An agricultural service company sprays rice, maize and orchards for farmers with its own fleet, and repairs the machines in its own depots. It needs the airframe of a folding six-rotor spraying drone with a 22 litre tank, including power distribution and flight electronics. Power units, propellers, pump, nozzles and battery are bought separately and fitted in the depot.

One person carries the folded machine from a pickup, opens it and makes it ready without tools. It works in pesticide, fertiliser, mud, sun and rain. Pilots sometimes land hard, and on one side first. A damaged arm or leg must be exchangeable with hand tools.

| Need | Target or limit |
|---|---|
| Yearly volume | 3,000 |
| Spray load | 22 litres (22 kg) |
| Take-off mass | 46 kg, of which battery 7 kg, power units and spray gear 8.4 kg |
| Airframe with tank and electronics | 8.55 kg at most |
| Power unit | 226 N thrust; 34 inch (864 mm) propeller; clamps on a round tube end, 40 mm outside and 37 mm inside, with its axis 50 mm beyond the end |
| Folded, without power units | within 1,200 x 1,100 x 800 mm |
| Landing | 3 g at 46 kg, also on one side only, with nothing bent |
| Transport | folded arms stay put at 1.5 g with power units on |
| Clearance under tank outlet | 150 mm at least |
| Filling | clear opening of 80 mm at least, strained |
| Pump | draws 8 L/min through a G1/4 bulkhead elbow |
| Battery | 14 cells, 58.8 V, 180 x 260 x 120 mm; 145 A lasting, 300 A for 10 s |

## Design

**What the loads ask**

Six rotors on a hexagon stand as far from each other as from the centre. An 864 mm propeller therefore needs a radius above 864 mm. I take 900 mm, which leaves 36 mm between discs. The tubes end 50 mm short of that, at 850 mm.

Full thrust bends each arm with 226 N at 900 mm. A landing at 3 g gives 46 x 9.81 x 3 = 1,354 N, and in the worst case one skid takes all of it.

**Stacking tank, battery and hub**

The spray leaves in flight, so what remains must balance without it. A 7 kg pack 250 mm behind the centre would shift the empty 25 kg aircraft's balance by 7 x 250 / 25 = 70 mm. The pack therefore lies on top of the tank, under the hub, and slides in from the nose.

That sets the heights: outlet 180 mm above the ground, battery plate at 394 mm, hub floor at 554 mm, arm plane at 586 mm.

**Folding into a ring**

Rigid arms would measure 1,700 mm across. Arms that fold down would bring the motor axes to 586 - 492 = 94 mm above the ground, in mud and stubble, and thrust would act about the fold axis. With a vertical axis, thrust has no moment about it.

A hexagon's side equals its radius, so a joint near the middle lets each outer tube reach its neighbour's hinge. The axis stands 408 mm out and 32 mm beside the tube's centre line, and the arm turns 113 degrees. A nylon clip on the next hinge snaps over the parked tube. The price is an order of opening: a parked tube overhangs the next hinge and must swing out 30 degrees before that arm can open fully.

**A joint that locks without play**

The locked joint carries 226 N x 0.492 m = 111 N m. A lever latch is quicker, but puts that on one hook, whose wear shows as play at the rotor.

Instead, half a threaded stub belongs to the hinge body and half to the saddle on the outer tube. A sleeve, 57 mm across and 77 mm long, screws over both and seats on two cones about 47 mm apart. Each end then takes about 111 / 0.047 = 2.4 kN, spread round the stub. The 51 x 7 mm thread climbs only 2.5 degrees, so friction holds it at rest. Under the rotors' vibration that isn't shown; the sleeve must pass a test there or get a catch, which the model lacks. The sleeve slides along the tube and needs turning only for the last five pitches. It can travel 1.8 mm past its seat, for scatter and wear.

The outer tube is bought carbon, 40 x 37 mm, as the power units require. At the hinge it sees 111 N m / 1,683 mm3 = 66 MPa. Four rivets pass through saddle, carbon and a nylon liner, with adhesive.

**Holding the arms in the hub**

The inner tube is an eight-sided, cold-drawn 6061-T6 tube, 40 mm across flats with a 1.5 mm wall, so it cannot twist in its seats. At the clamp's outer face it carries 226 x 0.726 = 164 N m, or at most 97 MPa against a yield of 276.

It lies in a milled double clamp with frames 60 mm apart. The outer frame takes 226 x 792 / 60 = 3.0 kN. Six clamps stand between two 2 mm aluminium plates. Pips and a web pass the load to the plates without relying on friction. The clamp's bridges are the tightest piece here: I estimate 148 MPa at full thrust. A die casting would yield at 160, and a break there drops the aircraft, so the clamps are milled from 6061-T6: 276 / 148 gives a factor of 1.86, at a higher price.

**Legs that survive one skid**

Each leg splays 21 degrees to give a 650 mm track. With feet free to slide, it bends most at the tank bracket, 359 mm up: 677 N x 359 x sin 21 = 87 N m. The bracket's 5.1 mm hole leaves a section modulus of 266 mm3, so the stress is 327 MPa, plus 8 along the leg. 6061 would yield at 276. Drawn 7075-T6 tube, 20 x 1.6 mm, has 503 and a factor of 1.5.

The skids use the same tube. From the foot's tread to the leg's axis is 188 mm, which gives at most 677 x 188 / 394 = 323 MPa and a factor of 1.56.

Two rungs tie each pair of legs, and the tank ties both pairs. The aircraft must not fly without its tank.

**A tank that shrinks unevenly**

A rotationally moulded HDPE tank suits this volume and takes the battery bay, ledges and insert seats in one hollow piece. Its holes scatter with shrinkage, so the four mounting holes are 10 mm round 8 mm sleeves, and a rubber washer under each ledge keeps it pressed up against its bracket. Threads need better accuracy, so filler neck and outlet spout are injection moulded and spin welded in. A breather valve in the cap lets in 10 L/min at 5 mbar.

**Processes at 3,000 a year**

Six arms make 18,000 of each hinge piece, which pays for moulds with slides in PA6-GF30. These want draft, cored ribs and even walls. Holes that must align are drilled or reamed in jigs. The sleeve's thread is turned after moulding. Plates and deck are laser cut, and the clamps milled; legs and skids are cut and cross drilled.

**Power and leads**

The battery plug sits on a front leg, and pulling it cuts all power once the rotors stand. While they turn it lies inside their ring, and the radio stops them. Two 16 mm2 leads, 0.2 m long, lose about 145² x 0.00044 = 9 W. They are bolted to a 4 oz copper board with six motor sockets. Pump and electronics have fuses; the motors do not. Nor do the two battery leads, which would lie against the pack's upper edge and chafe there. A nylon guard under the hub carries them over it, held by two of the leg sockets' screws. Its floor hangs at 520 mm and the pack ends at 394.5 + 120 = 514.5, which leaves 5.5 mm; a doubled strap takes about 4. The thumb screw in front of the pack stands 9.5 mm above the battery plate, too high to slide over under the guard. It is taken out by hand while the pack slides in or out, and must be back in before flight. Motor leads come with the power units, through the arms and a grommet that is pierced for them. Only the pack's own protection breaks a short in the unfused leads; the buyer must confirm that it has one.

**Building and mending it**

The shell takes the lower plate, leg sockets, clamps and inner arms, then the upper plate and the board. The two leg ladders are built on the bench and bolted into their sockets, and the finished tank goes between them. Harness, lead guard with the last two socket screws, clips, outer arms, electronics and canopy follow.

Once its motor leads are unplugged in the hub, an outer arm comes off with one pin and its screw. For a leg, its ladder is unbolted from tank and sockets and taken apart on the bench. With canopy, deck and all leads off, the board lifts out through a 174 mm hatch.

**Check against the brief**

- Volume: the processes suit 3,000 a year; not costed.
- Spray load: about 24 litres to the shoulder by estimate; to be tested by filling.
- Airframe mass: missed. It adds up to about 9.8 kg, against 8.55. Aluminium plates and inner tubes are part of the reason. To lose 1.25 kg, both must be carbon, with bonded nuts because carbon cannot be clinched; that saves 0.65 at most, at a higher price. Whether tank and hinges can give up the remaining 0.6 or more is still to be worked out.
- Take-off mass: missed with a full tank, 22 + 7 + 8.4 + 9.8 = 47.2 kg. At 46 kg it carries 20.8 litres. The same 1.25 kg would cure this.
- Power unit: tube end met, propellers clear by 36 mm. Full thrust is to be tested because of the clamp's margin; its bolts must be held to 1.2 N m. Fatigue of the clamps, and the nylon hinges' strength when damp and hot, must be worked out before release.
- Folded size: met, about 1,080 x 950 x 683 mm.
- Landing: legs and skids hold by calculation on typical yields; least values are a tenth lower. The nylon leg sockets have an estimated 1.4 when damp. To be tested.
- Transport: the clip's weakest estimated grip, 43 N, holds about 1.8 g; to be tested.
- Outlet clearance: met, 180 mm.
- Filling: met, 89 mm at the strainer's mouth; its grip tab stands in the middle, about 10 mm lower.
- Pump: met by the valve's rating and a 13.5 mm port for the elbow.
- Battery: it fits, with 5.5 mm above it at the lead guard, and slides in once the thumb screw is out. Over a strap about 1.5 mm remains for the scatter of tank and pack, which is to be checked. Plug and terminals are rated 160 A, and 300 A for 10 s; the board's heating is to be tested.
- Carrying by one person: 9.8 + 8.4 = 18.2 kg without battery and spray; the grip on the folded ring is to be tried.
- Pesticide, fertiliser, mud, sun and rain: resistance not shown. The buyer must name the agents; nylon, rubber, tank, canopy, caps and aluminium are then to be soaked in them, the plastics aged under UV light, the sleeves' threads worked with mud, and the hub, which has open drains, sprayed.
- Opening without tools: met. Exchange of arms and legs with hand tools: met.

The model below still has the excess mass. I hold back its release until the open sums and tests are passed, and either the mass is cured or the buyer accepts both an airframe of 9.8 kg and 20.8 litres.

design.py (build123d, millimetres) builds the pieces and their assembly, and ends with product, the parts list, where each made piece names the folder of its shop programs. Its other words: bodies: what moves as one, the first standing still; joins: how the copies of a body hold; joints: a tree, each at 0 in the pose drawn; stops: copies that meet at the end of a range; followers: pushed along until they touch; cables: drawn only; order: each copy with the way it comes from, and how far; show: about six seconds of the product at work; slings: cloth or cord fast to two bodies; limbs: a latch, tab or flap that bends as part of its piece; carries: the load of its use; yearly: how many are made in a year; spec: the ratings, loads, sizes and flows of such a product; tools: tool points with their payload. Part 1 of 3:

FILE: design.py
import functools
from math import cos, degrees, radians, sin, sqrt, tan

from build123d import *

# Six-arm folding airframe of a 22 litre crop sprayer, without power units, pump and battery.
# The nose is at -y and the filler at +y. It stands with its arms folded.

DRAFT = 0.6  # least draft of the mouldings, degrees
DRILL_POINT = 118
M3_CLEAR, M4_CLEAR = 3.4, 4.5
CLINCH_HOLE = {3: 4.2, 4: 5.4}  # holes for self-clinching nuts and standoffs

# Arms: x runs outward along the arm
ARM_Z = 586  # height of the arm plane
ARM_ANGLES = range(0, 360, 60)
TUBE_D, TUBE_WALL = 40, 1.5  # seat of the power units: tube 40 x 37
TUBE_CORNER = 6  # corner radius of the eight-sided inner tube, which is cold drawn to +-0.05 across its flats
ROOT_R, PIVOT_R, TIP_R = 93, 408, 850  # inner end, fold axis and open tip, from the centre
PIVOT_Y = -32  # the fold axis stands beside the tube
FOLD = 113  # degrees from open to parked

# Hinge: x = 0 at the fold axis
SOCKET_X, SOCKET_FLOOR, SOCKET_R = -78, -4, 24.3
BOND = 0.15  # gap for the epoxy; the nylon is abraded and primed
RIVET_XS, RIVET_D, RIVET_HOLE, RIVET_BOSS_D, RIVET_SEAT = (-66, -31), 4, 4.1, 10, 25.5
BUTTON_D = 14
ARM_GROMMET = (25, 19, 31, 2)  # hole, bore, flange and panel; its skin shuts the arm until it is pierced for the motor leads
FLANGE_FRONT, FLANGE_HALF = 9, 27
FLANGE_RECESS, FLANGE_RECESS_Y = (8.6, 14), 4.5
CHEEK_PLAN = [(9, -41), (9, -2), (-4, -2), (-12, -17), (-24, -21), (-24, -41)]
CHEEK_TOP, FORK_HALF, FORK_BACK = 28, 20.5, -21
CHEEK_POCKETS = [  # the fan round the pivot
    [(-21.5, -38.5), (-5, -38.5), (-8, -34), (-21.5, -33)],
    [(-21.5, -31), (-9, -31.8), (-8, -28), (-21.5, -23.5)],
    [(-17.5, -22.5), (-6.8, -26.2), (-3.5, -23.8), (-9.8, -18.8)],
    [(-8.3, -16.8), (-1, -23), (1, -23), (-3, -7)],
    [(3.2, -23.3), (6.5, -24.5), (6.5, -6), (-0.8, -6)],
]
CHEEK_POCKET_DEPTH = 4
LIP_Y, TROUGH_PLAY, TROUGH_FLARE = -7, 0.2, 4  # edge of the trough, its play on each side of the tube, and the lead-in of its flanks in degrees
TROUGH_POCKETS = (3, 13, 14, 2)  # two core out its floor under the root cone: start, length, width and depth
TROUGH_SLIT = (32, 2)  # start and width of the slit that lets the sleeve close the trough on the tube
THREAD_D, THREAD_PITCH, THREAD_DEPTH, THREAD_ANGLE = 51, 7, 1.5, 60
THREAD_GROOVE = 1.8  # width of the groove at its floor
THREAD_START, THREAD_END, THREAD_PLAY = 3, 56, 0.3
CONE_END, CONE_R, CONE_TAPER = 68, 22.6, 0.09  # the sleeve seats on two cones, one beyond the thread and one at its root; the radii are those of their small ends
ROOT_CONE_START, ROOT_CONE_END, ROOT_CONE_R = 11.5, 18, 26
SADDLE_END, SADDLE_EDGE, SADDLE_TAIL_R = 76, -6, 21.8
LIP_L, LIP_BORE = 3, 35  # the saddle's end lip and the liner's rim, on which the carbon tube stands
LINER_L, LINER_BORE = 53, 32.2  # the liner backs the carbon under the rivets and the sleeve
SADDLE_RIVETS, SADDLE_GRIP, SADDLE_WELL = [(turn, crest) for turn in (150, 210) for crest in (3, 6)], 7.2, 8  # each is countersunk in a crest of the thread
LUG_R, LUG_HALF, LUG_SLOTS, LUG_SLOT_PITCH, LUG_SLOT_W = 8, 19.4, 6, 5.6, 2.6
PIN_D, PIN_PLAY, PIN_HEAD_D, PIN_HEAD_H, PIN_END = 8, 0.05, 14, 1.5, -24
PIN_BORE, PIN_TAP_DEPTH, PIN_SCREW_SEAT = 4.2, 13, 12.6
PIN_KEY, PIN_KEY_DEPTH, PIN_PILOT = 5, 4, (5.1, 5.5)  # a hexagon key holds the pin while its screw is turned
BUSH_D, BUSH_L, BUSH_FLANGE = 10, 10, (15, 1)  # flanged plain bushes in the lug

# Lock sleeve: z runs outward from its mouth
# The sleeve first meets the trough's slit end, which stands proud by its play. A third of a turn more closes that on the tube,
# and seats the sleeve on the root cones of trough and saddle and on the saddle's end cone, so that no play is left at either end
TAKE_UP = 4  # it can screw on so far: 2.2 to close the trough, and 1.8 for scatter and wear
SLEEVE_X, SLEEVE_L, SLEEVE_D = FLANGE_FRONT + TAKE_UP, 77, 57  # x of the mouth when it meets the trough
SLEEVE_GRIP_L, SLEEVE_NECK, SLEEVE_TAIL_D, SLEEVE_EDGE = 57, 64, 49, 0.5
SLEEVE_THREAD_L = 35  # cut after moulding, for want of an unscrewing core
SLEEVE_RELIEF = (THREAD_D + 2 * THREAD_PLAY + 0.2, THREAD_END + TAKE_UP - SLEEVE_X)  # diameter and end of the thread relief
SLEEVE_FLUTES, FLUTE_D, FLUTE_DEPTH = 20, 8, 0.5
SLEEVE_TURNS = 15.25  # from parked to locked, in pitches
SLEEVE_TRAVEL = SLEEVE_TURNS * THREAD_PITCH
SEAL_Z, SEAL_CORD, SEAL_GROOVE_W, SEAL_GROOVE_D = 72, 2, 2.8, 43.4  # O-ring 40 x 2

# Parking clip: x runs from its screw to the parked tube
KNUCKLE, KNUCKLE_HALF, KNUCKLE_BORE = (2.5, 42.5), 16, 4.2
CLIP_T, CLIP_HALF = 12, 27
JAW_W, JAW_T, JAW_WRAP = 15, 2.8, 36  # the jaws open 3.4 mm each, at 1.06% strain, and hold the tube with 53 N (43 to 64): a sudden 2.2 g on its power unit
JAW_ROOT, JAW_SLIT = (19, 13.5), 3  # a slit under each jaw lets it spring along the whole arm
JAW_BACK, JAW_BLENDS, JAW_CROWN = [(25, 21.5), (55, 18.6)], (40, 6), 19  # the jaw tapers with its bending, and has blended into its ring so many degrees before the top
JAW_TIP, THROAT_R = [(86, 29.5), (87.7, 26.5)], 1
CLIP_SWING, CLIP_RANGE = 90 + 60 - FOLD, 90  # as parked, and from stop to stop
LATTICE_XS, LATTICE_ZS, LATTICE_CELL, LATTICE_WEB = (13.5, 20.5, 27.5, 34.5, 41.5), (-6.3, 0, 6.3), (5, 4.4), 2.4
CLIP_POCKETS = [[(20, 15.7), (47, 15.7), (47, 17), (25, 19.3), (20, 20.8)], [(11, 10.4), (16, 10.4), (16, 16), (11, 16)], [(6, 18.7), (16, 18.7), (16, 22), (6, 24.8)]]  # in the jaws, their roots and the ears
CELL_FILLET, CLIP_POCKET_FILLETS = 1, (0.6, 1, 1)  # in all corners of cells and pockets; the narrow pocket of a jaw takes less
CLIP_HEAD_Z, CLIP_NUT_Z, EAR_GAP, EAR_LEAD = 22.5, -21, 0.2, 0.8
CLIP_RING, CLIP_RING_SEAT = (5, 1.5), (7.9, 1)  # an O-ring sticks in each end of the knuckle and rubs on the ear

# Hub: z = 0 in the arm plane
HUB_QUARTER = [(187, 30), (154, 71), (143, 133), (50, 187)]  # outline of the canopy's rim
HUB_R = HUB_QUARTER[0][0]
RIM_Z, NOSE_Z, NOSE_HALF, NOSE_SLOPE_X = 31, 2, 55, 80
CANOPY_WALL, SKIRT_DRAFT, CANOPY_EDGE_R = 2, 2, 5
CROWN_STEP = 15  # the crown, in arcs from nose to tail: height in the middle and at the nose
CROWN = [(97, 50), (97, 50), (96.5, 50), (95.5, 49), (94, 48), (92.5, 47), (90, 46), (86, 44), (76, 44), (68, 44), (63, 44), (59, 44), (56, 44), (53, 44)]
CROWN_TAIL_DROP = 5
CANOPY_SCREWS = [(sx * x, sy * y) for x, y in ((46, 161), (138, 80)) for sx in (1, -1) for sy in (1, -1)]
WELL_D, WELL_FLOOR = 6, 2.5
SHELL_INSET, SHELL_WALL, SHELL_DRAFT, SHELL_TOP = 3.3, 2.5, 3, 37.5
FLOOR_Z, CHIN_Z, CHIN_Y, SHELL_CHAMFER = -32, -41, 122, 5
REBATE, GASKET_T, WELL_SEAL_T = 1, 3.3, 1  # the sponge gasket is squeezed by 1.1, more than scatter and sun move the canopy
PORT_D, PORT_FACE = 47, 183.5  # the ports are cut after moulding
COLLAR_L, COLLAR_LIP_D, COLLAR_LIP_T = 7, 51, 3
COLLAR_SQUEEZE, COLLAR_BARB = 0.3, 0.8  # on each side
GRILLE_SLOTS, GRILLE_PITCH, GRILLE_W, GRILLE_TOP, GRILLE_DEPTH = 7, 13, 7, -11, 1.5
RIB_T, RIB_FILLET = 1.6, 0.6  # floor ribs, and the radius at their roots
SHELL_FILLET = 1.5  # in the corners of floor, chins and wall
DRAIN_D, DRAINS = 3, [(sx * x, sy * y) for x, y in ((42, 160), (100, 134)) for sx in (1, -1) for sy in (1, -1)]  # at the low points of both chins
PUMP_PORT, PUMP_PORT_D = (0, 146), 16.2  # M12 panel socket for the pump, under the tail
SENSOR_PORT, SENSOR_GROMMET = (0, -144), (20, 15, 25, SHELL_WALL)  # blind grommet for the leads of radar, camera and flow meter, under the nose

# Inside the hub
PLATE_T = 2
CLAMP_RS, CLAMP_W, CLAMP_T, CLAMP_H, CLAMP_SLIT = (108, 168), 59, 11.2, 24.5, 0.4  # the thinnest tube is gripped before the slit shuts
CLAMP_BOLT_Y, PIP_Y, PIP_D, PIP_H = 25, 9, 5, 1.8
CLAMP_R, CLAMP_SPAN, CLAMP_WEB, CLAMP_PLAY = sum(CLAMP_RS) / 2, CLAMP_RS[1] - CLAMP_RS[0], 2.4, 0.05
CLAMP_WINDOW, CLAMP_POCKET = [(13, 21.2), (20, 21.2), (20, 14.2)], (4.7, 19, 3.3)  # a pocket lightens each post: width, height and floor
CLAMP_CORNER, SEAT_LEAD = 1.5, 0.6  # windows and pockets take a 3 mm cutter; the outer frame leads the tube in
PLATE_Z = CLAMP_H + PLATE_T  # outer faces of the two plates
LOWER_INSET, UPPER_INSET, HATCH_R = 10, 8, 87
LIMIT_R = CLAMP_RS[0] - CLAMP_T / 2 - 3.2
VOLTS = 58.8  # 14 cells, full
BOARD_AF, BOARD_T, BOARD_POST, BOARD_HOLE = 150, 1.5, 12, 3.2  # the fuse holders latch in a board of 1.5 at most
BOARD_SCREWS = [(sx * 56, sy * 40) for sx in (1, -1) for sy in (1, -1)]
BOARD_Z, BOARD_TAB = -PLATE_Z + BOARD_POST, 14
LASTING_AMPS, PEAK_AMPS = 145, 300  # hover on a spent pack; the peak is the pack's 15 C, and 1.8 g at full load
LEAD_X, LEAD_YS, LEAD_D = 70, (-22, 0), 8  # plus and minus, 16 mm2
LEAD_SLOT, LEAD_SLOT_AT = (52, 16), (LEAD_X, sum(LEAD_YS) / 2)  # the crimped lugs pass it flat, turned along it; the grommet that rides on the leads then shuts it
GROMMET_LIP, GROMMET_LIP_T = 2.5, 2
LUG_REACH, PALM, BARREL = 18, (12, 2), (7.5, 5.5, 11)  # angled cable lug 16 mm2, M6
SUPPLY_PADS, SUPPLY_HOLES = ([(x, y) for y in LEAD_YS] for x in (LEAD_X - LUG_REACH, LEAD_X))
TERMINAL_D, TERMINAL_H, TERMINAL_HOLE = 14, 9, 9
MOTOR_SOCKET_R, SIGNAL_R = 36, 25
MODULE_SOCKET, PUMP_SOCKET, PUMP_SIGNAL = (-18, 66), (18, 66), (0, 37)
FUSES, FUSE_PEG = [(x, y - 11) for x, y in (PUMP_SOCKET, MODULE_SOCKET)], 2.4
DECK, DECK_T, DECK_POST = (196, 64), 1.5, 18
DECK_FLANGE, DECK_BEND = 16, 1.5  # the turned-down edges put the loaded deck's first mode at 280 Hz; the blades pass at 77 to 100 in hover, and 175 at most
DECK_SCREWS = [(sx * 92, sy * 22) for sx in (1, -1) for sy in (1, -1)]
DECK_Z = CLAMP_H + DECK_POST
DECK_WAY = 52  # the leads rise beside the deck
CONTROLLER, POWER_MODULE, RECEIVER = (46, 72, 18), (34, 54, 14), (28, 44, 12)
MODULE_X, RECEIVER_X = -54, 52

# Landing gear: z runs up the leg from the skid's axis, x points outboard
LEG_D, LEG_Y, SPLAY = 20, 74, 21
LEG_WALL = 1.6  # legs and skids are cut from one seamless drawn tube
SKID_X, SKID_L = 325, 558
FOOT_D, FOOT_L, FOOT_MOUTH_D, FOOT_END, FOOT_GROOVES = 32, 66, 24, 5, (11, 23)
FOOT_GRIP = 0.7  # the rubber's bore is so much under the tube
SKID_Z = FOOT_D / 2
FITTING_D, FITTING_BORE, FITTING_FLAT = 26, 20.2, 12.5
LEG_SEAT_CORE, FITTING_LEAD, LEG_CHAMFER = 19.8, 0.8, 0.5  # the legs' seats are moulded small, with a lead-in, and reamed; the cross bolt draws them onto the tube
TEE_L, TEE_H, TEE_FLARE, TEE_BOLT, LEG_START = 38, 34, 30, 25, 12
LOWER_RUNG, UPPER_RUNG, SPARE_HOLE, COLLAR_H = 154, 359, 399, 28
LOWER_BAR, UPPER_BAR, BAR_W, PINCH_Y, SLIT_W, SLIT_END = 16, 22, 12, 57, 2, 46
RUNG_WEB, RUNG_FILLET = 3, 1.5  # the floor between the upper and the lower pockets, and the radius round it
PAD_SPAN, PAD_W, PAD_BOSS_D, PAD_CORE = 28.1, 24, 11, (-10.5, 8.7, 3)  # each collar of the upper rung has a flat pad for the bracket, and a flat boss for its screw's head
PAD_SLEEVE, PAD_HOLE = (4.2, 5, 28), 5.1  # a steel sleeve through collar and leg takes the screw's pull once the bracket is seated; it is slim, for the leg bends most here
LEG_TOP = (ARM_Z + FLOOR_Z - SKID_Z) / cos(radians(SPLAY))  # where the leg's axis meets the hub floor
LEG_TOP_X = SKID_X - LEG_TOP * sin(radians(SPLAY))
LEG_SOCKET_L, LEG_SOCKET_BOLT, LEG_END = 46, -36, -11
LEG_FLANGE, LEG_FLANGE_T, LEG_SCREW_X, LEG_SCREW_Y = (46, 46), 4.5, 14.5, 17.5  # the outer screws pass the leaning socket, and keep their clinch nuts clear of the lower plate's edge
LEG_SOCKET_FILLET = 2.5  # where the barrel meets the flange
LEG_SOCKET_WEB, LEG_SOCKET_GATE = 3, 14  # the web above the leg's end carries the sprue, and is drilled out to a ring
LEG_SCREWS = [(sx * LEG_TOP_X + a * LEG_SCREW_X, sy * LEG_Y + b * LEG_SCREW_Y) for sx in (1, -1) for sy in (1, -1) for a in (1, -1) for b in (1, -1)]
GUARD_SCREWS = (4, 7)  # these two leg screws also hold the lead guard, which hangs between the battery pack and its leads
GUARD_XS, GUARD_HALF, GUARD_EAR, GUARD_DEPTH, GUARD_T = (60, 96.5, 109), 47.5, 61.5, 29.5, 1.5  # start, end of the floor and end of the ears; half widths of floor and ears
PLUG_AT, PLUG_X, PLUG, PLUG_L = 487, 23, (16, 35), 50
PLUG_PIN, PLUG_PITCH = 9, 17  # the contacts of the battery connector
HOLDER_L, HOLDER_WALL, HOLDER_EAR, HOLDER_EAR_W, HOLDER_SCREW_Y = 36, 3, 26, 9, 14.5
STRAP_GAP, STRAP_EAR = 1, 9

# Tank: z = 0 at its widest line
TANK_Z, TANK_WALL, TANK_EDGE_R = 298, 3, 8
TANK_FRONT = [(192, 0), (160, 124), (-160, 124), (-192, 0), (-66, -95), (66, -95)]  # seen from the nose
TANK_SIDE = [(-230, 0), (-139, -84), (60, -95), (176, -95), (228, -20), (228, 3), (190, 124), (-206, 124)]  # seen from the side
TANK_CORNER, NOSE_CORNER_LEAN, TAIL_CORNER_LEAN = 367, 0.28, 0.42  # corner facets: x + y at the widest line, and its fall with height
BAY_Z, BAY_HALF, BAY_END, BAY_LEAN = 92, 112, 146, 20
SHELF_Z, SHELF_Y, RAIL_Y, TANK_TOP = 97, -160, -120, 124
LEDGE_TOP, LEDGE_UNDER, LEDGE_BACK, LEDGE_HALF, LEDGE_BOLT_X = 34, 11, 153, 21, 166
LEDGE_HOLE, LEDGE_SLEEVE_D, LEDGE_WASHER = 10, 8, (20, 1.5)  # the bolts clamp through sleeves, with room for the scatter of the tank's shrinkage
LEDGE_SLEEVE_L, LEDGE_RUBBER = 25, 2.5  # a rubber washer, squeezed by a fifth, keeps the ledge pressed on its bracket
PANEL_DEPTH, PANEL_TOP, PANEL_BEVEL = 3, 92, 65  # the panel in the nose runs out upward
PANEL = [(-74, -30), (74, -30), (44, PANEL_TOP + 30), (-44, PANEL_TOP + 30)]
FILLER_Y, FILLER_D, FILLER_TOP, SHOULDER_Z = 266, 124, 130, 115
NECK_Z, NECK_SPIGOT = 127, 107  # the neck is a moulding of its own, spin welded into the tank
WELD_SHEAR, WELD_LEAD = 0.4, 1  # as moulded, each spigot is so much too large on each side, behind a pilot that enters the hole; it melts its way in
WELD_BEAD, FLASH_TRAP = (1.4, 0.7), (0.8, 0.6)  # a bead under the flange melts down into a second seam, between two traps
DRIVE_NOTCH = (6, 2.5)  # the welder drives the flanges by four notches
FUNNEL_R, FUNNEL_SPREAD, FUNNEL_KNEE, FUNNEL_EDGE_R = 63, 18, 75, 22  # the funnel slopes at 45 degrees under its knee
NECK_D, NECK_PITCH, NECK_TOP, NECK_BORE = 112, 6, 170, 102  # a coarse moulded thread, two turns deep in the cap
NECK_DEPTH, NECK_CREST, NECK_PLAY, NECK_THREAD_L = 2, 1.7, 0.6, 21
NECK_PLAIN, BEAD_Z = NECK_D - 2 * NECK_DEPTH - 0.2, 133  # a bead keeps the tether's ring on the neck
STRAINER_Z, STRAINER_SEAT = NECK_TOP - 4, 98  # a ledge in the neck carries the strainer clear of the seal
OUTLET_Y, SUMP_R, SUMP_Z, SUMP_SPREAD, SUMP_EDGE_R = 202, 54, -95, 22, 16
SPOUT_D, SPOUT_PITCH, SPOUT_END, SPOUT_BORE = 44, 2, -109, 36  # spin welded like the neck
SPOUT_LAND = 1.3  # narrow, so that a hand can squeeze the seal
SPOUT_SPIGOT, SPOUT_FLANGE, SPOUT_THREAD_L, SPOUT_RELIEF_D = 40, (53, 2.5), 7.5, 41.2
FACE_INSERTS = [(sx * x, z) for x, z in ((24, 64), (39, 54), (46, 28), (39, 8)) for sx in (1, -1)]
PUMP_INSERTS = [(sx * 40, y) for sx in (1, -1) for y in (70, 105, 140)]
INSERT_D, INSERT_L = 5.6, 8  # the blind seat of an M4 insert, whose knurl of 6.3 is melted into it
BRACKET_W, BRACKET_T, BRACKET_H, BRACKET_LIP = 24, 7, 31, 3.2  # its lip hooks over the rung's pad, carries the weight and keeps it from swivelling

# On the tank
TRAY_T, TRAY_HALF, TRAY_FRONT, TRAY_BACK, TONGUE_HALF, TONGUE_END = 1.5, 108, -145, 140, 34, -182
TRAY_SCREWS, THUMB_SCREW = [(-33, 132), (33, 132)], (0, -167)  # behind and before the pack, clear of its straps
TRAY_SLOTS = (2, 8)  # travel of the second screw and of the thumb screw, for the tank's shrinkage
TRAY_EDGE = 0.3  # chamfer round the outline and the slots, on both faces
VENT_SLOTS, VENT_PITCH, VENT_SLOT, VENT_ANGLE = 9, 19, (54, 7), 35
TRAY_GAP, TRAY_PADS = 3, [(x, y) for x in (-98, 0, 98) for y in (-128, -40, 50, 125)]  # the straps pass under the plate
TRAY_Z = BAY_Z + TRAY_GAP
STRAP_SLOT, STRAP_YS = (28, 3), (-85, 5, 95)
LOOP_X, LOOP_SPAN, LOOP_W, LOOP_H, LOOP_BAR = 141, 44, 10, 10, 3.5
LOOP_SEAT, LOOP_SLOT = (7.4, 4), 1  # width and height of the seats of the screw heads; holes and seats are slotted so much, for the tank's shrinkage
CAP_Z, CAP_H, CAP_D, CAP_WALL = 132.6, 43.2, 118, 3
CAP_GRIP_Z, CAP_GRIP_D, CAP_LOBES, LOBE_W, LOBE_WALL = 20, 134, 6, 26, 2
CAP_WINDOW, CAP_WINDOW_Z = (32, 6), 8
CAP_RIBS, CAP_RIB, CAP_RIB_R, CAP_RIB_H, CAP_RIB_LEAN = 4, (22, 4), 43, 4, 15  # they pass under the tether's strap
VENT_D, VENT_THREAD, VENT_L, VENT_HEAD_D, VENT_Z = 12, 1.5, 10, 34, CAP_H + CAP_RIB_H + 1
VENT_BOSS, VENT_WELL, VENT_SEAT_T = 32, 26, 4  # the boss is hollow for the nut
VENT_SHOULDER, VENT_GLAND, VENT_CORD, VENT_NUT = 18.5, (16, 1.2), 1.5, (17, 5)  # O-ring 12 x 1.5 under the shoulder, lock nut inside
TETHER_T, TETHER_W, TETHER_TURN, TETHER_PLAY = 2, 12, 30, 0.6  # ring and eye both turn freely, with so much play on each side
STRAINER_L, STRAINER_WALL, STRAINER_RIM_T, CAP_SEAL_T, OUTLET_SEAL_T = 50, 1.5, 2, 4, 2  # the filler's seal is closed-cell foam, which 3 N m squeeze by 30%
OUTLET_CAP_D, OUTLET_CAP_H, NIPPLE_D, NIPPLE_L, PORT_BORE = 50, 14, 19, 5, 13.5  # the port takes the pump's G1/4 bulkhead elbow, with its seal and nut
STRAINER_D, STRAINER_LUGS, STRAINER_LUG_W, STRAINER_TAB = 92, 6, 12, (24, 2.2, 40)  # the tank's air leaves between the lugs; the tab is its grip
STRAINER_SLOTS, STRAINER_SLOT_W = [(19.5, 11, 28), (34, 13, 54)], 1.5  # rings of slots: radius, length, count; 55 L/min when brim full
CAP_RELIEF, OUTLET_RELIEF = (NECK_D + 2 * NECK_PLAY + 0.2, 7.5), (SPOUT_D + 0.4, 3.2)  # thread reliefs, which hold the seals: diameter and width

UP = (Align.CENTER, Align.CENTER, Align.MIN)
DOWN = (Align.CENTER, Align.CENTER, Align.MAX)


def slope(angle):
    return tan(radians(angle))


def post(d, height, draft=DRAFT, mode=Mode.ADD):
    """A round boss or hole that narrows with height; a negative draft widens it."""
    Cone(d / 2, d / 2 - height * slope(draft), height, align=UP, mode=mode)


def turned(points, plane=Plane.XZ):
    """The half section of a round piece."""
    with BuildSketch(plane) as section:
        Polygon(*points, align=None)
    return section.sketch


def drilled_hole(d, depth):
    """A blind hole from z = 0 downward, with the drill's point."""
    with BuildPart() as hole:
        revolve(turned([(0, 0), (d / 2, 0), (d / 2, -depth), (0, -depth - d / 2 / slope(DRILL_POINT / 2))]), Axis.Z)
    return hole.part


def octagon(flats, plane=Plane.XY):
    """The section of the inner arm tube, or one parallel to it."""
    with BuildSketch(plane) as section:
        RegularPolygon(flats / 2, 8, major_radius=False, rotation=22.5)
        fillet(section.vertices(), TUBE_CORNER + (flats - TUBE_D) / 2)
    return section.sketch


# ---------------------------------------------------------------- arms


def rivet_seats(radius):
    """Eight places round the socket, z pointing outward."""
    return [Rot(turn, 0, 0) * Pos(x, 0, radius) for turn in (0, 90, 180, 270) for x in RIVET_XS]


def make_inner_tube():
    with BuildPart() as tube:
        start = Plane.YZ.offset(ROOT_R - PIVOT_R)
        extrude(octagon(TUBE_D, start) - octagon(TUBE_D - 2 * TUBE_WALL, start), amount=PIVOT_R + SOCKET_FLOOR - ROOT_R)
        with Locations(*rivet_seats(TUBE_D / 2)):
            Cylinder(RIVET_HOLE / 2, 4 * TUBE_WALL, mode=Mode.SUBTRACT)
        with Locations((LIMIT_R - PIVOT_R, 0, TUBE_D / 2)):
            Cylinder(CLINCH_HOLE[3] / 2, 4 * TUBE_WALL, mode=Mode.SUBTRACT)  # for the limit screw's nut
    return tube.part


def liner_bore(x):
    return LINER_BORE / 2 + x * slope(0.5)


def saddle_rivets():
    """Seats of the rivets that hold saddle, carbon tube and liner together, z pointing outward."""
    seats = []
    for turn, crest in SADDLE_RIVETS:
        x = THREAD_START + THREAD_PITCH * (crest - 0.5 + turn / 360)
        seats.append(Rot(turn - 90, 0, 0) * Pos(x, 0, sqrt(liner_bore(x) ** 2 - (RIVET_HOLE / 2) ** 2) + SADDLE_GRIP))
    return seats


def make_outer_tube():
    with BuildPart() as tube:
        with BuildSketch(Plane.YZ.offset(LIP_L)):
            Circle(TUBE_D / 2)
            Circle(TUBE_D / 2 - TUBE_WALL, mode=Mode.SUBTRACT)
        extrude(amount=TIP_R - PIVOT_R - LIP_L)
        with Locations(*saddle_rivets()):
            Cylinder(RIVET_HOLE / 2, 2 * SADDLE_GRIP, align=DOWN, mode=Mode.SUBTRACT)
    return tube.part


def liner_room():
    with BuildPart() as room:
        with Locations(Plane.YZ):
            post(LINER_BORE, LINER_L, -0.5)
    return room.part


def liner_moulding():
    """A sleeve in the carbon tube's end. Its rim closes the saddle's lip to a ring, is clocked by it, and stops the open arm on the hinge body."""
    r, rim = TUBE_D / 2 - TUBE_WALL - BOND, TUBE_D / 2 - 0.3
    with BuildPart() as liner:
        revolve(turned([(0, 0), (0, rim - 0.5), (0.5, rim), (LIP_L, rim), (LIP_L, r), (LINER_L - 0.6, r), (LINER_L, r - 0.6), (LINER_L, 0)], Plane.XY), Axis.X)
        with Locations((0, SADDLE_EDGE + BOND, 0)):
            Box(2 * LIP_L, TUBE_D, 2 * TUBE_D, align=(Align.CENTER, Align.MAX, Align.CENTER), mode=Mode.SUBTRACT)
        add(liner_room(), mode=Mode.SUBTRACT)
    return liner.part


def make_tube_liner():
    with BuildPart() as liner:
        add(liner_moulding())
        with Locations(*saddle_rivets()):
            Cylinder(RIVET_HOLE / 2, 2 * SADDLE_GRIP, align=DOWN, mode=Mode.SUBTRACT)
    return liner.part


def helical_groove(floor_r, mouth_r, floor_w, start, turns, pitch=THREAD_PITCH):
    """The turns of a right-hand thread's groove, or of its ridge, about z; its middle passes +x at z = start."""
    mouth_w = floor_w + 2 * abs(mouth_r - floor_r) * slope(THREAD_ANGLE / 2)
    section = turned([(floor_r, -floor_w / 2), (mouth_r, -mouth_w / 2), (mouth_r, mouth_w / 2), (floor_r, floor_w / 2)]).face()
    one_turn = Solid.sweep(section, Edge.make_helix(pitch, pitch, floor_r), is_frenet=True)
    return [Pos(0, 0, start + k * pitch) * one_turn for k in range(turns)]


def thread_relief(d, start, end, depth):
    """The relief behind an inside thread of that depth. The thread runs out on a chamfer of 45 degrees, which leaves it no feather edge"""
    r, reach = d / 2, depth + 0.5
    with BuildPart() as relief:
        revolve(turned([(0, start - reach), (r - reach, start - reach), (r, start), (r, end), (0, end)]), Axis.Z)
    return relief.part


def end_cone(x):
    return CONE_R + (CONE_END - x) * CONE_TAPER


def root_cone(x):
    return ROOT_CONE_R + (ROOT_CONE_END - x) * CONE_TAPER


def threaded_stub(proud=0):
    """Trough and saddle together: the thread and the two cones on which the sleeve screws."""
    crest, root = THREAD_D / 2, THREAD_D / 2 - THREAD_DEPTH
    with BuildPart() as stub:
        revolve(turned([(0, FLANGE_FRONT), (crest, FLANGE_FRONT), (crest, THREAD_END - 3), (end_cone(THREAD_END) + proud, THREAD_END), (CONE_R + proud, CONE_END), (0, CONE_END)]), Axis.Z)
        for turn in helical_groove(root, crest + 0.2, THREAD_GROOVE, THREAD_START, 8):
            add(turn, mode=Mode.SUBTRACT)
        revolve(turned([(0, FLANGE_FRONT), (crest + 0.2, FLANGE_FRONT), (root_cone(ROOT_CONE_START), ROOT_CONE_START), (ROOT_CONE_R, ROOT_CONE_END), (root - 0.2, ROOT_CONE_END + 1.2), (0, ROOT_CONE_END + 1.2)]), Axis.Z)
    return Plane.YZ * stub.part


def trough_room():
    """The U in which the tube lies, open toward the pivot and flared beyond the flange, and the slit in its back."""
    r, reach = TUBE_D / 2 + TROUGH_PLAY, 60
    (slit_x, slit_w), (pocket_x, long, wide, deep) = TROUGH_SLIT, TROUGH_POCKETS
    with BuildPart() as room:
        with BuildSketch(Plane.YZ.offset(pocket_x)):
            Circle(r + deep)
            with GridLocations(1, wide + 3, 1, 2):
                Rectangle(reach, wide, align=(Align.MIN, Align.CENTER), mode=Mode.INTERSECT)
        extrude(amount=long)
        for start, flare in ((0, DRAFT), (FLANGE_FRONT, TROUGH_FLARE)):
            with BuildSketch(Plane.YZ.offset(start)):
                Circle(r)
                Polygon((0, -r), (0, r), (-reach, r + reach * slope(flare)), (-reach, -r - reach * slope(flare)), align=None)
            extrude(amount=CONE_END + 5 - start)
        with BuildSketch(Plane.XZ.offset(-THREAD_D / 2 - 1)):
            with Locations(((slit_x + CONE_END + 4) / 2, 0)):
                SlotOverall(CONE_END + 4 - slit_x, slit_w)
        extrude(amount=10, taper=-1)
    return room.part


def fork_room():
    """The gap between the cheeks, with two ribs behind the lug."""
    with BuildPart() as room:
        with BuildSketch(Plane.YZ.offset(FORK_BACK)):
            half = lambda y: FORK_HALF + (PIVOT_Y + LUG_R - y) * slope(DRAFT)
            Polygon((-10, -half(-10)), (-10, half(-10)), (-60, half(-60)), (-60, -half(-60)), align=None)
        extrude(amount=FLANGE_FRONT - FORK_BACK)
        with Locations(Plane.YZ.offset(FORK_BACK)):
            Cylinder(SOCKET_R - 0.5, -FORK_BACK, align=UP, mode=Mode.SUBTRACT)
        with BuildSketch(Plane.XZ.offset(10)):
            with Locations((FORK_BACK, 7), (FORK_BACK, -7)):
                Rectangle(20, 2.8)
        extrude(amount=-CHEEK_PLAN[0][1] - 11, taper=DRAFT, mode=Mode.SUBTRACT)
    return room.part


def socket_room():
    """The eight-sided seat of the inner tube, and the seat of the grommet behind it."""
    flats = TUBE_D + 2 * BOND
    hole, _, flange, panel = ARM_GROMMET
    with BuildPart() as room:
        mouth = octagon(flats + 2 * (SOCKET_FLOOR - SOCKET_X) * slope(0.5), Plane.YZ.offset(SOCKET_X))
        loft([mouth.face(), octagon(flats, Plane.YZ.offset(SOCKET_FLOOR)).face()], ruled=True)
        with Locations(Plane.YZ.offset(SOCKET_FLOOR)):
            post(flange + 2, -SOCKET_FLOOR - panel, 2)
        with Locations(Plane.ZY):
            post(hole, panel, -1)
    return room.part


def flange_pockets():
    """A pocket that cores out the flange behind the knuckle."""
    back = KNUCKLE[1] - CLIP_T / 2
    with BuildPart() as pockets:
        with BuildSketch(Plane.YZ.offset(FLANGE_FRONT - 3.5)) as plan:
            with Locations(((back - 3) / 2, 0)):
                Rectangle(back - 3, 2 * FLANGE_HALF - 7)
            Circle(SOCKET_R + 1, mode=Mode.SUBTRACT)
            Rectangle(2 * RIVET_SEAT + 1, RIVET_BOSS_D + 2, mode=Mode.SUBTRACT)
            fillet(plan.vertices().filter_by(lambda corner: abs(corner.Y) > RIVET_BOSS_D), 1)
        extrude(amount=SOCKET_FLOOR - FLANGE_FRONT + 3, taper=-DRAFT)
    return pockets.part


def flange_recesses():
    """Recesses in the flange's top and bottom, down to the wall round the tube."""
    with BuildPart() as recesses:
        for side in (1, -1):
            with BuildSketch(Plane.XY.offset(side * (FLANGE_HALF + 1))):
                with Locations(((SOCKET_FLOOR + FLANGE_FRONT) / 2, FLANGE_RECESS_Y)):
                    RectangleRounded(*FLANGE_RECESS, 1)
            extrude(amount=-side * 12, taper=1)
        with Locations(Plane.YZ):
            Cylinder(SOCKET_R - 1.5, 4 * FLANGE_FRONT, mode=Mode.SUBTRACT)
    return recesses.part


@functools.cache
def hinge_body_moulding():
    back = KNUCKLE[1] - CLIP_T / 2  # the face on which the clip's ears stop
    with BuildPart() as body:
        with Locations(Plane.YZ.offset(SOCKET_X)):
            Cylinder(SOCKET_R, SOCKET_FLOOR - SOCKET_X + 1, align=UP)
        with Locations(*[seat * Rot(180, 0, 0) for seat in rivet_seats(RIVET_SEAT)]):
            post(RIVET_BOSS_D, 3, -10)
        with Locations(*[Rot(turn, 0, 0) * Pos(sum(RIVET_XS) / 2, 0, SOCKET_R - 2) for turn in (0, 180)]):
            post(BUTTON_D, 4, 3)
        with BuildSketch():
            Polygon((SOCKET_FLOOR, -20), (FLANGE_FRONT, -20), (FLANGE_FRONT, back), (SOCKET_FLOOR, back), align=None)
        extrude(amount=FLANGE_HALF, both=True, taper=DRAFT)
        with BuildSketch() as cheek:
            Polygon(*CHEEK_PLAN, align=None)
            fillet(cheek.vertices().group_by(Axis.Y)[0].sort_by(Axis.X)[-1], LUG_R)
            fillet(cheek.vertices().group_by(Axis.Y)[0].sort_by(Axis.X)[0], 2)
        extrude(amount=CHEEK_TOP, both=True, taper=DRAFT)
        with BuildSketch():
            with Locations(KNUCKLE):
                Circle(CLIP_T / 2 - 0.3)
            with Locations((KNUCKLE[0], back + 1)):
                Rectangle(5, 6)
        extrude(amount=KNUCKLE_HALF, both=True, taper=DRAFT)
        with BuildPart(mode=Mode.PRIVATE) as trough:
            add(threaded_stub(TROUGH_PLAY))
            with Locations(Plane.YZ.offset(FLANGE_FRONT)):
                Cylinder(THREAD_D / 2 + 0.2, 1, align=DOWN)  # ties the trough to the flange
            split(bisect_by=Plane.XZ.offset(-LIP_Y), keep=Keep.BOTTOM)
        add(trough.part)
        for room in (trough_room(), fork_room(), socket_room(), flange_pockets()):
            add(room, mode=Mode.SUBTRACT)
        for side in (1, -1):
            with BuildSketch(Plane.XY.offset(side * (CHEEK_TOP - CHEEK_POCKET_DEPTH))):
                for pocket in CHEEK_POCKETS:
                    Polygon(*pocket, align=None)
            extrude(amount=side * (CHEEK_POCKET_DEPTH + 1), taper=-2, mode=Mode.SUBTRACT)
        for turn in (0, 180):
            with Locations(Pos(*KNUCKLE) * Rot(turn, 0, 0)):
                post(KNUCKLE_BORE, KNUCKLE_HALF, -DRAFT, Mode.SUBTRACT)
                with Locations((0, 0, KNUCKLE_HALF - CLIP_RING_SEAT[1])):
                    post(*CLIP_RING_SEAT, mode=Mode.SUBTRACT, draft=-DRAFT)
            with Locations(Pos(0, PIVOT_Y) * Rot(turn, 0, 0) * Pos(0, 0, FORK_HALF)):
                post(PIN_D - 0.5, CHEEK_TOP - FORK_HALF, -1, Mode.SUBTRACT)  # reamed after moulding
        add(flange_recesses(), mode=Mode.SUBTRACT)
        with Locations(Pos(0, PIVOT_Y, PIN_END) * Rot(180, 0, 0)):
            post(PIN_SCREW_SEAT, CHEEK_TOP + PIN_END + 1, -2, Mode.SUBTRACT)  # for the pin's screw
    return body.part


def make_hinge_body():
    with BuildPart() as body:
        add(hinge_body_moulding())
        with Locations(*rivet_seats(RIVET_SEAT)):
            Cylinder(RIVET_HOLE / 2, 16, mode=Mode.SUBTRACT)
        with Locations((0, PIVOT_Y)):
            Cylinder(PIN_D / 2, 2 * CHEEK_TOP, mode=Mode.SUBTRACT)
    return body.part


def saddle_seat():
    """The room for the tube and its leads, open away from the pivot."""
    with BuildPart() as seat:
        with Locations(Plane.YZ.offset(LIP_L)):
            Cylinder(TUBE_D / 2 + BOND, SADDLE_END, align=UP)
        with Locations(Plane.YZ.offset(-1)):
            Cylinder(LIP_BORE / 2, LIP_L + 2, align=UP)
        with Locations((-1, SADDLE_EDGE, 0)):
            Box(SADDLE_END + LIP_L + 1, 60, 50, align=(Align.MIN, Align.MIN, Align.CENTER))
    return seat.part


def lug_slots():
    """The slots between the lug's ribs."""
    hub, reach = BUSH_D / 2 + 1.7, LUG_R - 0.5
    with BuildPart() as slots:
        with BuildSketch(Plane.XZ.offset(-PIVOT_Y - reach)):
            with GridLocations(1, LUG_SLOT_PITCH, 1, LUG_SLOTS):
                Rectangle(2 * LUG_R + 1, LUG_SLOT_W)
        extrude(amount=2 * LUG_R + 4, taper=-DRAFT)
        with BuildSketch():
            with Locations((0, PIVOT_Y)):
                Circle(hub)
                Rectangle(2 * hub, 2 * reach, align=(Align.CENTER, Align.MIN))
        extrude(amount=LUG_HALF, both=True, mode=Mode.SUBTRACT)
    return slots.part


@functools.cache
def hinge_saddle_moulding():
    half = TUBE_D / 2
    with BuildPart() as saddle:
        add(threaded_stub())
        revolve(turned([(0, 0), (0, half + 3.5), (FLANGE_FRONT, half + 3.5), (FLANGE_FRONT, SADDLE_TAIL_R), (SADDLE_END, SADDLE_TAIL_R), (SADDLE_END, 0)], Plane.XY), Axis.X)
        with BuildSketch():
            Rectangle(SADDLE_END, 2 * THREAD_D, align=(Align.MIN, Align.CENTER))
        extrude(amount=half, both=True, taper=DRAFT, mode=Mode.INTERSECT)
        with BuildSketch():
            with Locations((0, PIVOT_Y)):
                Circle(LUG_R - 0.3)
            Polygon((0, PIVOT_Y), (LUG_R - 0.5, PIVOT_Y), (LUG_R, -12), (0, -12), align=None)
        extrude(amount=LUG_HALF, both=True, taper=1)
        with BuildPart(mode=Mode.SUBTRACT):  # the lug's neck is cored from above and below
            with BuildSketch():
                with Locations((LUG_R / 2, -19.5)):
                    RectangleRounded(3, 11, 1)
            extrude(amount=LUG_HALF + 2, both=True, taper=-DRAFT)
            with Locations(Plane.YZ):
                Cylinder(half + 3.2, 2 * LUG_R, mode=Mode.SUBTRACT)
            Box(2 * LUG_R, 2 * THREAD_D, 4, mode=Mode.SUBTRACT)
        with Locations(Pos(0, PIVOT_Y), Pos(0, PIVOT_Y) * Rot(180, 0, 0)):
            post(BUSH_D - 0.6, LUG_HALF, -DRAFT, Mode.SUBTRACT)  # reamed after moulding
        add([saddle_seat(), lug_slots()], mode=Mode.SUBTRACT)
    return saddle.part


def make_hinge_saddle():
    with BuildPart() as saddle:
        add(hinge_saddle_moulding())
        with Locations((0, PIVOT_Y)):
            Cylinder(BUSH_D / 2, 2 * LUG_HALF + 1, mode=Mode.SUBTRACT)
        with Locations(*saddle_rivets()):
            Cylinder(RIVET_HOLE / 2, SADDLE_GRIP, align=DOWN, mode=Mode.SUBTRACT)
        add([seat * Pos(0, 0, SADDLE_GRIP) * drilled_hole(SADDLE_WELL, SADDLE_GRIP) for seat in saddle_rivets()], mode=Mode.SUBTRACT)
    return saddle.part


def make_pivot_pin():
    """z = 0 under the head."""
    r, head, length = (PIN_D - PIN_PLAY) / 2, PIN_HEAD_D / 2, CHEEK_TOP - PIN_END
    with BuildPart() as pin:
        revolve(turned([(0, -length), (r - 0.4, -length), (r, 0.4 - length), (r, 0), (head, 0), (head, PIN_HEAD_H - 0.5), (head - 0.5, PIN_HEAD_H), (0, PIN_HEAD_H)]), Axis.Z)
        Cylinder(PIN_BORE / 2, 2 * length, mode=Mode.SUBTRACT)
        with Locations((0, 0, -length)):
            Cylinder(5 / 2, PIN_TAP_DEPTH, align=UP, mode=Mode.SUBTRACT)  # M5
        with Locations((0, 0, PIN_HEAD_H)):
            Cylinder(PIN_PILOT[0] / 2, PIN_PILOT[1], align=DOWN, mode=Mode.SUBTRACT)
        key_socket(PIN_KEY, PIN_HEAD_H, PIN_KEY_DEPTH)
    return pin.part

@functools.cache
def sleeve_moulding():
    minor, seat = THREAD_D / 2 - THREAD_DEPTH + THREAD_PLAY, SLEEVE_RELIEF[1]
    r, tail, tube = SLEEVE_D / 2, SLEEVE_TAIL_D / 2, TUBE_D / 2 + 0.25
    mouth, cone, saddle = (x + TAKE_UP - SLEEVE_X for x in (ROOT_CONE_END, CONE_END, SADDLE_END))
    on = lambda radius, z: (radius(SLEEVE_X + z) + TROUGH_PLAY, z)
    outside = [(r - SLEEVE_EDGE, 0), (r, SLEEVE_EDGE), (r - SLEEVE_GRIP_L * slope(DRAFT), SLEEVE_GRIP_L - 2), (tail + 0.8, SLEEVE_NECK), (tail, SLEEVE_L - 1), (tail - 1, SLEEVE_L)]
    inside = [(tube, SLEEVE_L), (tube + 0.1, saddle + 1), (SADDLE_TAIL_R + 0.3, saddle), (SADDLE_TAIL_R + 0.5, cone + 0.5), on(end_cone, cone), on(end_cone, seat),
              (minor, seat - 1), (minor + (seat - mouth) * slope(0.5), mouth + 1.2), on(root_cone, mouth), on(root_cone, 0.3), (root_cone(SLEEVE_X) + 0.5, 0)]
    with BuildPart() as sleeve:
        revolve(turned(outside + inside), Axis.Z)
        with Locations((0, 0, 6)), PolarLocations(r + FLUTE_D / 2 - FLUTE_DEPTH, SLEEVE_FLUTES), Locations(Rot(0, -DRAFT, 0)):
            post(FLUTE_D, SLEEVE_GRIP_L, -0.1, Mode.SUBTRACT)
    return sleeve.part


def sleeve_groove():
    """Floor radius and width of the sleeve's thread groove, and z where it passes +x."""
    crest_w = THREAD_PITCH - THREAD_GROOVE - 2 * THREAD_DEPTH * slope(THREAD_ANGLE / 2)
    return THREAD_D / 2 + THREAD_PLAY, round(crest_w, 1), -THREAD_PITCH / 2


def make_lock_sleeve():
    major, width, start = sleeve_groove()
    with BuildPart() as sleeve:
        add(sleeve_moulding())
        for turn in helical_groove(major, major - THREAD_DEPTH - 0.2, width, start, 6):
            add(turn, mode=Mode.SUBTRACT)
        add(thread_relief(SLEEVE_RELIEF[0], SLEEVE_THREAD_L, SLEEVE_RELIEF[1], THREAD_DEPTH), mode=Mode.SUBTRACT)
        with Locations((0, 0, SEAL_Z)):
            Cylinder(SEAL_GROOVE_D / 2, SEAL_GROOVE_W, mode=Mode.SUBTRACT)
    return sleeve.part


def clip_reach():
    """From the clip's screw to the axis of the neighbour's parked tube."""
    tube = Rot(0, 0, 60) * Pos(PIVOT_R, PIVOT_Y) * Rot(0, 0, -FOLD) * Pos(0, -PIVOT_Y)
    return -(tube.inverse() * Pos(PIVOT_R + KNUCKLE[0], KNUCKLE[1])).position.Y


def clip_screw_rooms():
    """Screw hole with the seats of head and nut: the upper and the lower half."""
    with BuildPart() as upper:
        with Locations((0, 0, KNUCKLE_HALF)):
            post(KNUCKLE_BORE, CLIP_HALF - KNUCKLE_HALF, -DRAFT)
        with Locations((0, 0, CLIP_HEAD_Z)):
            post(7.4, 10, -1)
    with BuildPart() as lower:
        with Locations(Pos(0, 0, -KNUCKLE_HALF) * Rot(180, 0, 0)):
            post(KNUCKLE_BORE, CLIP_HALF - KNUCKLE_HALF, -DRAFT)
        with BuildSketch(Plane.XY.offset(CLIP_NUT_Z)):
            RegularPolygon(7.1 / 2, 6, major_radius=False)
        extrude(amount=-10, taper=-1)
    return upper.part, lower.part


def clip_core(outline, radius):
    """A cell or pocket from the clip's web toward -y, with its floor and corners rounded."""
    with BuildPart() as core:
        extrude(Plane.XZ.offset(LATTICE_WEB / 2) * outline, amount=JAW_W / 2, taper=-1)
        fillet(core.edges() - core.faces().sort_by(Axis.Y)[0].edges(), radius)
    return core.part


def clip_cores():
    """The lattice and the pockets on one side of the web."""
    with BuildPart() as cores:
        for outline, radius in zip(CLIP_POCKETS, CLIP_POCKET_FILLETS):
            with BuildSketch(mode=Mode.PRIVATE) as pocket:
                Polygon(*outline, align=None)
            add(clip_core(pocket.sketch, radius))
        mirror(about=Plane.XY)
        with BuildSketch(mode=Mode.PRIVATE) as cell:
            Rectangle(*LATTICE_CELL)
        with Locations(*[(x, 0, z) for x in LATTICE_XS for z in LATTICE_ZS]):
            add(clip_core(cell.sketch, CELL_FILLET))
    return cores.part


def make_parking_clip():
    reach, r, ear, fork = clip_reach(), TUBE_D / 2 + 0.03, CLIP_T / 2, KNUCKLE_HALF + EAR_GAP
    on_jaw = lambda radius, angle: (reach + radius * sin(radians(angle)), radius * cos(radians(angle)))
    both = lambda half: half + [(x, -z) for x, z in reversed(half)]
    (root, under), throat = JAW_ROOT, on_jaw(r, JAW_WRAP)
    with BuildPart() as clip:
        with BuildSketch(Plane.XZ) as side:
            with Locations((reach, 0)):
                Circle(r + JAW_T)
            arm = [(ear + 2.5, fork), (2 * EAR_LEAD - ear, fork), (-ear, fork + EAR_LEAD), (-ear, CLIP_HALF), (ear + 1, CLIP_HALF), *JAW_BACK]
            Polygon(*both(arm + [on_jaw(r + 2.5, JAW_WRAP - 8), *JAW_TIP]), align=None)
            for blend, way in zip(JAW_BLENDS, (-1, 1)):
                fillet(side.vertices().filter_by(lambda corner: 0 < way * (corner.X - reach) < 17), blend)
            Polygon(*both([(reach, 1), throat, JAW_TIP[1], (reach + 2 * r, r)]), align=None, mode=Mode.SUBTRACT)  # the mouth
            with Locations((reach, 0)):
                Circle(r, mode=Mode.SUBTRACT)
            fillet(side.vertices().filter_by(lambda corner: abs(corner.X - throat[0]) < 0.01), THROAT_R)
            with Locations(*[((root + reach) / 2, way * (under - JAW_SLIT / 2)) for way in (1, -1)]):
                SlotOverall(reach - root, JAW_SLIT, mode=Mode.SUBTRACT)
        extrude(amount=JAW_W / 2, both=True, taper=DRAFT)
        with BuildSketch():
            Polygon(*both([(-CLIP_T, ear), (ear + 2.5, ear), (reach - r, JAW_W / 2), (reach + 2 * r, JAW_W / 2)]), align=None)
        extrude(amount=2 * CLIP_HALF, both=True, mode=Mode.INTERSECT)  # it widens from its ears to its ring
        with BuildSketch():
            Rectangle(ear + 1, ear + 1, align=Align.MAX)
            Circle(ear - 0.1, mode=Mode.SUBTRACT)
        extrude(amount=CLIP_HALF + 1, both=True, mode=Mode.SUBTRACT)  # the ears' one round corner; their flats are the stops
        cores = clip_cores()
        add([cores, mirror(cores, Plane.XZ, mode=Mode.PRIVATE)], mode=Mode.SUBTRACT)
        add(list(clip_screw_rooms()), mode=Mode.SUBTRACT)
    return clip.part


# ---------------------------------------------------------------- hub


def hub_outline(inset, z=0, corner=3):
    half = HUB_QUARTER + [(-x, y) for x, y in reversed(HUB_QUARTER)]
    with BuildSketch(Plane.XY.offset(z)) as outline:
        Polygon(*half, *[(-x, -y) for x, y in half], align=None)
        if inset:
            offset(amount=-inset, kind=Kind.INTERSECTION, mode=Mode.REPLACE)
        if corner:
            fillet(outline.vertices(), corner)
    return outline.sketch.face()


def hub_prism(*levels, corner=3):
    """A solid through the hub's outline at (z, inset) levels."""
    return Solid.make_loft([hub_outline(inset, z, corner).outer_wire() for z, inset in levels], ruled=True)


def crown(drop):
    """All that lies under the canopy's top, lowered by drop."""
    sections = []
    for k in range(1 - len(CROWN), len(CROWN)):
        middle, nose = CROWN[abs(k)]
        with BuildSketch(Plane.YZ.offset(k * CROWN_STEP)) as section:
            with BuildLine():
                front, back = (-HUB_R - 6, nose - 3 - drop), (HUB_R + 6, nose - 3 - CROWN_TAIL_DROP - drop)
                ThreePointArc(front, (0, middle - drop), back)
                Polyline(back, (back[0], -20), (front[0], -20), front)
            make_face()
        sections.append(section.sketch.face().outer_wire())
    return Solid.make_loft(sections)


@functools.cache
def canopy_body(wall=0):
    """The canopy as a solid down past its rim; with wall, the room in it."""
    lean = lambda z: wall + (z - RIM_Z) * slope(SKIRT_DRAFT)
    with BuildPart() as body:
        add(hub_prism(*[(z, lean(z)) for z in (-5 - wall, 110)], corner=7 - wall))
        add(crown(1.15 * wall), mode=Mode.INTERSECT)
        top = body.faces().sort_by(Axis.Z)[-1]
        fillet(top.edges(), CANOPY_EDGE_R - wall)
    return body.part


def under_rim(lift=0):
    """All that lies below the canopy's rim, which dips at the nose."""
    with BuildPart() as below:
        with Locations((0, 0, RIM_Z + lift)):
            Box(500, 500, 100, align=DOWN)
        with BuildSketch(Plane.XZ.offset(150)):
            Polygon((-NOSE_HALF, NOSE_Z + lift), (NOSE_HALF, NOSE_Z + lift), (NOSE_SLOPE_X, RIM_Z + lift), (-NOSE_SLOPE_X, RIM_Z + lift), align=None)
        extrude(amount=100, mode=Mode.SUBTRACT)
    return below.part


def canopy_bosses():
    with BuildPart() as bosses:
        with Locations((0, 0, PLATE_Z)), Locations(*CANOPY_SCREWS):
            post(WELL_D + 3, 50, -DRAFT)
    return bosses.part


def canopy_wells():
    with BuildPart() as wells:
        with Locations((0, 0, PLATE_Z)), Locations(*CANOPY_SCREWS):
            post(M3_CLEAR, WELL_FLOOR, -2)
            with Locations((0, 0, WELL_FLOOR)):
                post(WELL_D, 60, -0.5)
    return wells.part


def make_canopy():
    with BuildPart() as canopy:
        add(canopy_body())
        add(under_rim(), mode=Mode.SUBTRACT)
        add(canopy_body(CANOPY_WALL), mode=Mode.SUBTRACT)
        add(canopy_bosses() & crown(CANOPY_WALL / 2))
        add(canopy_wells(), mode=Mode.SUBTRACT)
    return canopy.part


def shell_inset(z):
    return SHELL_INSET + (RIM_Z - z) * slope(SHELL_DRAFT)


def shell_body(wall=0, sharp=False):
    """The hub shell as a solid up to the canopy's rim; with wall, the room in it."""
    knee = CHIN_Z + SHELL_CHAMFER + 0.4 * wall
    levels = [(CHIN_Z + wall, shell_inset(knee) + SHELL_CHAMFER + 0.4 * wall), (knee, shell_inset(knee) + wall), (RIM_Z, SHELL_INSET + wall)]
    with BuildPart() as body:
        add(hub_prism(*levels, *[(SHELL_TOP + 1, SHELL_INSET + wall - 0.1)] * bool(wall), corner=0 if sharp else 5 - wall))
        with BuildSketch(Plane.YZ) as step:
            top = CHIN_Y - 3 + 0.7 * wall
            Polygon((-top - 4, CHIN_Z - 3 + wall), (top + 4, CHIN_Z - 3 + wall), (top, FLOOR_Z + wall), (-top, FLOOR_Z + wall), align=None)
            if not wall:
                fillet(step.vertices().group_by(Axis.Y)[-1], SHELL_FILLET)
        extrude(amount=HUB_R, both=True, mode=Mode.SUBTRACT)
    return body.part


def shell_ribs():
    """Ribs and bosses on the floor, which carry the lower plate"""
    depth, hang = -PLATE_Z - CHIN_Z - 1, Pos(0, 0, -PLATE_Z) * Rot(180, 0, 0)
    with BuildPart() as ribs:
        with BuildSketch(Plane.XY.offset(-PLATE_Z - depth)):
            with PolarLocations(133, 6):
                Rectangle(104, RIB_T + 2 * depth * slope(DRAFT))
        extrude(amount=depth, taper=DRAFT)
        with Locations(hang), Locations(*LEG_SCREWS):
            post(9, 4, -2)
    return ribs.part


def shell_room():
    """The inside of the shell, with all its corners and the roots of its ribs rounded"""
    inner = shell_body(SHELL_WALL + SHELL_FILLET, sharp=True)
    facets = [Face(Wire.make_polygon([edge @ 0 for edge in face.outer_wire().order_edges()])) for face in inner.faces()]
    with BuildPart() as room:
        add(Solid(Shell(facets)).offset_3d([], SHELL_FILLET, kind=Kind.ARC))
        add(shell_ribs(), mode=Mode.SUBTRACT)
        fillet(room.edges(Select.NEW).filter_by(lambda edge: edge.center().Z < -PLATE_Z - 0.1 and not edge.is_closed), RIB_FILLET)
    return room.part


def grille():
    """Blind slots in the nose, which run out below."""
    with BuildPart() as slots:
        with BuildSketch(Plane.XY.offset(GRILLE_TOP)):
            with Locations((0, shell_inset(GRILLE_TOP) + GRILLE_DEPTH - HUB_R)), GridLocations(GRILLE_PITCH, 1, GRILLE_SLOTS, 1):
                Rectangle(GRILLE_W - 1, 20, align=(Align.CENTER, Align.MAX))
        extrude(amount=CHIN_Z - GRILLE_TOP - 2, taper=-SHELL_DRAFT)
    return slots.part


def shell_ports():
    """Where the arms pass the wall: z points outward."""
    return [Rot(0, 0, angle) * Pos(PORT_FACE, 0, 0) * Rot(0, 90, 0) for angle in ARM_ANGLES]


def floor_holes():
    """For the leg screws, the drains, the pump's socket and the sensors' leads: x, y, z, diameter, depth."""
    return [*[(x, y, FLOOR_Z, M4_CLEAR, -PLATE_Z - FLOOR_Z) for x, y in LEG_SCREWS], *[(x, y, CHIN_Z, DRAIN_D, SHELL_WALL) for x, y in DRAINS],
            (*PUMP_PORT, CHIN_Z, PUMP_PORT_D, SHELL_WALL), (*SENSOR_PORT, CHIN_Z, SENSOR_GROMMET[0], SHELL_WALL)]


def lead_slot(grow=0):
    """The way of the battery leads, about its middle."""
    with BuildSketch() as slot:
        SlotOverall(*[size + 2 * grow for size in LEAD_SLOT], rotation=90)
    return slot.sketch


@functools.cache
def hub_shell_moulding():
    with BuildPart() as shell:
        add(shell_body())
        add(hub_prism((RIM_Z, SHELL_INSET + REBATE), (SHELL_TOP, SHELL_INSET + REBATE + 0.1), corner=5 - REBATE))
        add(shell_room(), mode=Mode.SUBTRACT)
        add(grille(), mode=Mode.SUBTRACT)
        for x, y, z, d, height in floor_holes():
            with Locations((x, y, z)):
                post(d, height, -1, Mode.SUBTRACT)
        extrude(Pos(*LEAD_SLOT_AT, FLOOR_Z) * lead_slot(), amount=SHELL_WALL, taper=-1, mode=Mode.SUBTRACT)
    return shell.part


def make_hub_shell():
    with BuildPart() as shell:
        add(hub_shell_moulding())
        with Locations(*shell_ports()):
            Cylinder(PORT_D / 2, COLLAR_L, align=DOWN, mode=Mode.SUBTRACT)
    return shell.part


def make_canopy_gasket():
    """A band round the shell's lip, with a lead-in for the canopy."""
    seat, top = SHELL_INSET + REBATE, SHELL_TOP - 0.5
    with BuildPart() as gasket:
        add(hub_prism((RIM_Z, seat - GASKET_T), (top - 1.5, seat - GASKET_T), (top, seat - 2), corner=5 - REBATE + GASKET_T))
        extrude(hub_outline(seat, RIM_Z, 5 - REBATE), amount=top - RIM_Z, dir=(0, 0, 1), mode=Mode.SUBTRACT)
    return gasket.part


def make_arm_collar():
    """z = 0 under its lip; a barb springs out behind the shell's wall."""
    seat, barb = PORT_D / 2 + COLLAR_SQUEEZE, PORT_D / 2 + COLLAR_BARB
    with BuildPart() as collar:
        revolve(turned([(0, -COLLAR_L), (PORT_D / 2 - 0.5, -COLLAR_L), (barb, 1.3 - COLLAR_L), (seat, 1.8 - COLLAR_L), (seat, 0), (COLLAR_LIP_D / 2, 0),
                        (COLLAR_LIP_D / 2 - 1, COLLAR_LIP_T), (0, COLLAR_LIP_T)]), Axis.Z)
        extrude(octagon(TUBE_D - 2 * COLLAR_SQUEEZE), amount=COLLAR_L, both=True, mode=Mode.SUBTRACT)
    return collar.part


def make_grommet():
    """Threaded on both battery leads before their lugs are crimped. z = 0 on its lip; a barb springs out over the shell's floor."""
    levels = [(0, COLLAR_SQUEEZE), (SHELL_WALL, COLLAR_SQUEEZE), (SHELL_WALL + 0.5, COLLAR_BARB), (SHELL_WALL + GROMMET_LIP_T, -0.5)]
    with BuildPart() as grommet:
        extrude(lead_slot(GROMMET_LIP), amount=-GROMMET_LIP_T, taper=15)
        loft([(Pos(0, 0, z) * lead_slot(grow)).face() for z, grow in levels], ruled=True)
        with GridLocations(1, LEAD_YS[1] - LEAD_YS[0], 1, 2):
            Cylinder(LEAD_D / 2 - 0.2, 4 * SHELL_WALL, mode=Mode.SUBTRACT)
    return grommet.part


def clamp_rooms():
    """The seat's lead-in, and the windows and pockets of the outer and of the inner frame, all milled from the clamp's ends."""
    rooms, seat, (wide, high, floor) = [], TUBE_D + CLAMP_PLAY, CLAMP_POCKET
    for side in (1, -1):
        start = Plane.YZ.offset(side * (CLAMP_SPAN - CLAMP_T) / 2)
        with BuildPart() as room:
            if side > 0:
                loft([octagon(seat + 2 * (SEAT_LEAD + x), start.offset(CLAMP_T + x)).face() for x in (-2 * SEAT_LEAD, SEAT_LEAD)], ruled=True)
            for sy, sz in ((1, 1), (-1, 1), (-1, -1), (1, -1)):
                with BuildSketch(start.offset(-side)) as window:
                    Polygon(*[(sy * y, sz * z) for y, z in CLAMP_WINDOW][::sy * sz], align=None)
                    fillet(window.vertices(), CLAMP_CORNER)
                extrude(amount=side * (CLAMP_T + 2))
            with BuildSketch(start.offset(side * floor)):
                with GridLocations(2 * CLAMP_BOLT_Y, 1, 2, 1):
                    RectangleRounded(wide, high, CLAMP_CORNER)
            extrude(amount=side * (CLAMP_T + 1 - floor))
        rooms.append(room.part)
    return rooms


CLAMP_FRAMES = [(CLAMP_SPAN / 2, 0), (-CLAMP_SPAN / 2, 0)]
CLAMP_BOLTS = [(x, y) for x, _ in CLAMP_FRAMES for y in (CLAMP_BOLT_Y, -CLAMP_BOLT_Y)]
